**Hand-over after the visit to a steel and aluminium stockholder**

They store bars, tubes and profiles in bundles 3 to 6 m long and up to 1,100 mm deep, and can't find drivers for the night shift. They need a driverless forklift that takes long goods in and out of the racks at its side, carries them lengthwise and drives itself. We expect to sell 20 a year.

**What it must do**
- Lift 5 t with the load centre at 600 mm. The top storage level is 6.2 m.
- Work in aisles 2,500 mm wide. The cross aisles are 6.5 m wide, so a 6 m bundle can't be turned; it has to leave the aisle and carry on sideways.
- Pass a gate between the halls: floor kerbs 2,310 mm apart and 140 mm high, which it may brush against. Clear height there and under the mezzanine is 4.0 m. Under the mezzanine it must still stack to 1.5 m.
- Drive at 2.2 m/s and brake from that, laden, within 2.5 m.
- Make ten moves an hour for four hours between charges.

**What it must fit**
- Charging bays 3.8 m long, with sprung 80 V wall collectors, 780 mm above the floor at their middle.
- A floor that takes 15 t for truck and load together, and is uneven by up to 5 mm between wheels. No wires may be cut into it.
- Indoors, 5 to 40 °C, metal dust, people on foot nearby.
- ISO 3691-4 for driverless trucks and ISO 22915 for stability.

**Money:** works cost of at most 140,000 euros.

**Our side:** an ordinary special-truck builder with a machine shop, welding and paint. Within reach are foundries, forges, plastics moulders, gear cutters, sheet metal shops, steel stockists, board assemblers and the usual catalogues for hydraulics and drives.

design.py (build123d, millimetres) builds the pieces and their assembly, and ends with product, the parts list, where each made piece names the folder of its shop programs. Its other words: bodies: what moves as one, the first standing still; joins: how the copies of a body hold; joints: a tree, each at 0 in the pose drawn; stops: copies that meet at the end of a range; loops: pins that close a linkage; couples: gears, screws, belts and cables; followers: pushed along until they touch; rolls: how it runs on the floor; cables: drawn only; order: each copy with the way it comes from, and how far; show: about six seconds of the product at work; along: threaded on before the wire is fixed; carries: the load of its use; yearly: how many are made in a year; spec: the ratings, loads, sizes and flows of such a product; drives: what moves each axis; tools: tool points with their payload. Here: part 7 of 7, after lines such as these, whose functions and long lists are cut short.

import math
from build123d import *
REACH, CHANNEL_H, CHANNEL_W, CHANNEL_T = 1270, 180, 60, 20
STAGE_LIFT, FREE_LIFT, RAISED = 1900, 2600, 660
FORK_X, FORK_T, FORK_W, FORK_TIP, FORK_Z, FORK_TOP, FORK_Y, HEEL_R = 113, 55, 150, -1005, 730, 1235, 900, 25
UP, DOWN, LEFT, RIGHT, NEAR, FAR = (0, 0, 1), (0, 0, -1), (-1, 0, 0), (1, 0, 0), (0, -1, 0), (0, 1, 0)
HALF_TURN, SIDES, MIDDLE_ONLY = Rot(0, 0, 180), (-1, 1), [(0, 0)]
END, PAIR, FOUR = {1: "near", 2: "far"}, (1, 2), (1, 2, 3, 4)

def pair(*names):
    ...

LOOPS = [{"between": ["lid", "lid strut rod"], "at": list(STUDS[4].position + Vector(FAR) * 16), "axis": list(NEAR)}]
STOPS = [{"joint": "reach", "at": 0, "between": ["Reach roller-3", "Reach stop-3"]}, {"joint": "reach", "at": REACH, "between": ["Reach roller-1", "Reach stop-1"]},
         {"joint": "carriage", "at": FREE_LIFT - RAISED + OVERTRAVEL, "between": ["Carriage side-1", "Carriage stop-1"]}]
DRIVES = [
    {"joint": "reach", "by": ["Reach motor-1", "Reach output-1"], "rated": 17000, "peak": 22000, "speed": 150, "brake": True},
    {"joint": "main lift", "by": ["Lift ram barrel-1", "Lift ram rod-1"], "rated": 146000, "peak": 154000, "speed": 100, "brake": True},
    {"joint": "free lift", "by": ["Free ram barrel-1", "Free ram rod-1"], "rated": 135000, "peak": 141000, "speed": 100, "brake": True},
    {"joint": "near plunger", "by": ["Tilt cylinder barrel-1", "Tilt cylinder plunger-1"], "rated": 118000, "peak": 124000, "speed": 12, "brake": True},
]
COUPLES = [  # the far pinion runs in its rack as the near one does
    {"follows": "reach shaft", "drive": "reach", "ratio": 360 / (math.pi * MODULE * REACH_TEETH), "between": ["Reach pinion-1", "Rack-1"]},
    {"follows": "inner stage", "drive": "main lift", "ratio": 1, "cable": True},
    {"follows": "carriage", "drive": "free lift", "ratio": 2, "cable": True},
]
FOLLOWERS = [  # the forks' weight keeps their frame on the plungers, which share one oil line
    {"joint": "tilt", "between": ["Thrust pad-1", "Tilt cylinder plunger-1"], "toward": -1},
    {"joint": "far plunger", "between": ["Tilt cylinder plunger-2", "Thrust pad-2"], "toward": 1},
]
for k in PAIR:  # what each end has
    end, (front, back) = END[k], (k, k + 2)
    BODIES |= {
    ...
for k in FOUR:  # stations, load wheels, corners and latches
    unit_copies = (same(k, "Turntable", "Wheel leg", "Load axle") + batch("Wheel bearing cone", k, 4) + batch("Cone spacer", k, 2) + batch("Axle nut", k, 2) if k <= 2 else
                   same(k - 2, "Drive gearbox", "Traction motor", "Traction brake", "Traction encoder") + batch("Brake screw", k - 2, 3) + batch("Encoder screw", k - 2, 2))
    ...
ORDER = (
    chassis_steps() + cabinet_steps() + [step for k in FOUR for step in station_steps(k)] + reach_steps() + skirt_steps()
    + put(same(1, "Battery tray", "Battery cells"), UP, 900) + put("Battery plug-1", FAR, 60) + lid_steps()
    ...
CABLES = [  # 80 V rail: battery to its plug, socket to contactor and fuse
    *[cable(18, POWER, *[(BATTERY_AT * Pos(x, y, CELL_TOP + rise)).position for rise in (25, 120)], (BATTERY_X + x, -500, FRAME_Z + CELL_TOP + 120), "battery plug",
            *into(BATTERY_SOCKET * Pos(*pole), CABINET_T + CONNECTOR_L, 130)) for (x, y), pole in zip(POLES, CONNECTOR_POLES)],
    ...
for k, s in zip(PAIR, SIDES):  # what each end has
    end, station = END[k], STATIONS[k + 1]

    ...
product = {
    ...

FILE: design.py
    "stops": STOPS,
    "loops": LOOPS,
    "couples": COUPLES,
    "followers": FOLLOWERS,
    "drives": DRIVES,
    "tools": [{"on": f"Fork-{k}", "at": [FORK_X - 600, s * FORK_Y, FORK_Z], "payload_kg": 2500} for k, s in zip(PAIR, SIDES)],
    "carries": [{"on": pair("Fork"), "newtons": 49000}],
    # backbone and decks are open underneath, so the frame twists with the floor and keeps the four stations down; it has no levelling pivot
    "rolls": {"along": list(FAR), "wheels": [[f"load wheel {k}", f"Load tyre-{k}"] for k in FOUR] + [[f"{END[k]} traction", f"Drive tyre-{k}"] for k in PAIR]},

    # 80 V rail: the 500 Ah battery, through its 320 A plug, the 355 A fuse and the two-pole contactor, 95 mm2; it feeds
    #   inverter 1: reach motor (3 kW, 90 A peak, three cores of 10 mm2), through the near reach chain; its brake and encoder by a trunk of their own and the trolley's junction box
    #   inverter 2: pump motor (15 kW, 300 A peak, 50 mm2), through the backbone
    #   inverters 3 and 4: far and near traction motor (6 kW, 250 A peak, 35 mm2), each with a lead for its brake and one for its encoder
    #   steering drivers 1 to 4, both poles linked from one to the next, behind their 100 A fuse: the servos (1.5 kW, 60 A peak), one hybrid cable each for motor, brake and encoder
    #   the battery is charged in place, through the plate on the back panel; unplugged, it lifts straight out past the open lid, by the eyes in its two bridges
    #     the plate's bars are dead until its pilot has met the collector and both battery fans run (55 m3/h are asked by EN 62485-3); while the pilot is made, the drives are off
    # 24 V rail: the converter, 25 A, fed ahead of the contactor through the 15 A control fuse and switched by the key; through the fused terminal block it feeds
    #   safety controller: five scanners, five stop buttons, contact bars, the reach's end and home switches, the stage switches, the slack-chain switch, the height encoder and the charging pilot;
    #     those of the trolley and those of the far end each by a safety trunk of their own
    #     it drops the contactor, every driver's torque and the valve relay, allows full speed only with the mast in and the forks low, and 0.15 m/s with a scanner's field muted
    #   pendant socket: 24 V, and two channels each for the enabling switch and the stop button, to the safety controller; CAN for the drive commands, to the computer
    #   computer and switch: lidar, touch panel, antenna, and CAN to the drivers, the height encoder, the board and the carriage's input box (four stroke sensors, flap switches)
    #   controller board: lights, fans, the battery fans' alarm contacts and the eight valve coils, whose common supply runs through the valve relay: with it open every valve shuts and holds the load
    #     coils of the manifold by the far trunk; those of the valve block and the selector valve by the trolley's control trunk
    # Oil, 200 bar: tank, pump, manifold, far reach chain, valve block; from there the lift rams, and over the hose pulleys the free ram and the selector valve
    "cables": CABLES,
    "order": ORDER,
    "show": [
        {"move": {"roll": 1200}, "seconds": 1.5},
        {"move": {f"steering {k}": 90 for k in FOUR} | {"near spread": 300, "far spread": 300}, "seconds": 1},
        {"move": {"free lift": (FREE_LIFT - RAISED) / 2}, "seconds": 1.2},
        {"move": {"main lift": 1500}, "seconds": 1.2},
        {"move": {"reach": REACH}, "seconds": 1.2},
        {"move": {"main lift": 1560, "near plunger": 22}, "seconds": 0.5},
        {"move": {"reach": 0}, "seconds": 1.2},
        {"move": {"main lift": 0, "free lift": -100, "near plunger": 0} | {f"steering {k}": 0 for k in FOUR}, "seconds": 1.5},
    ],
    "spec": {"grams": 7500000, "volts": 80},
}
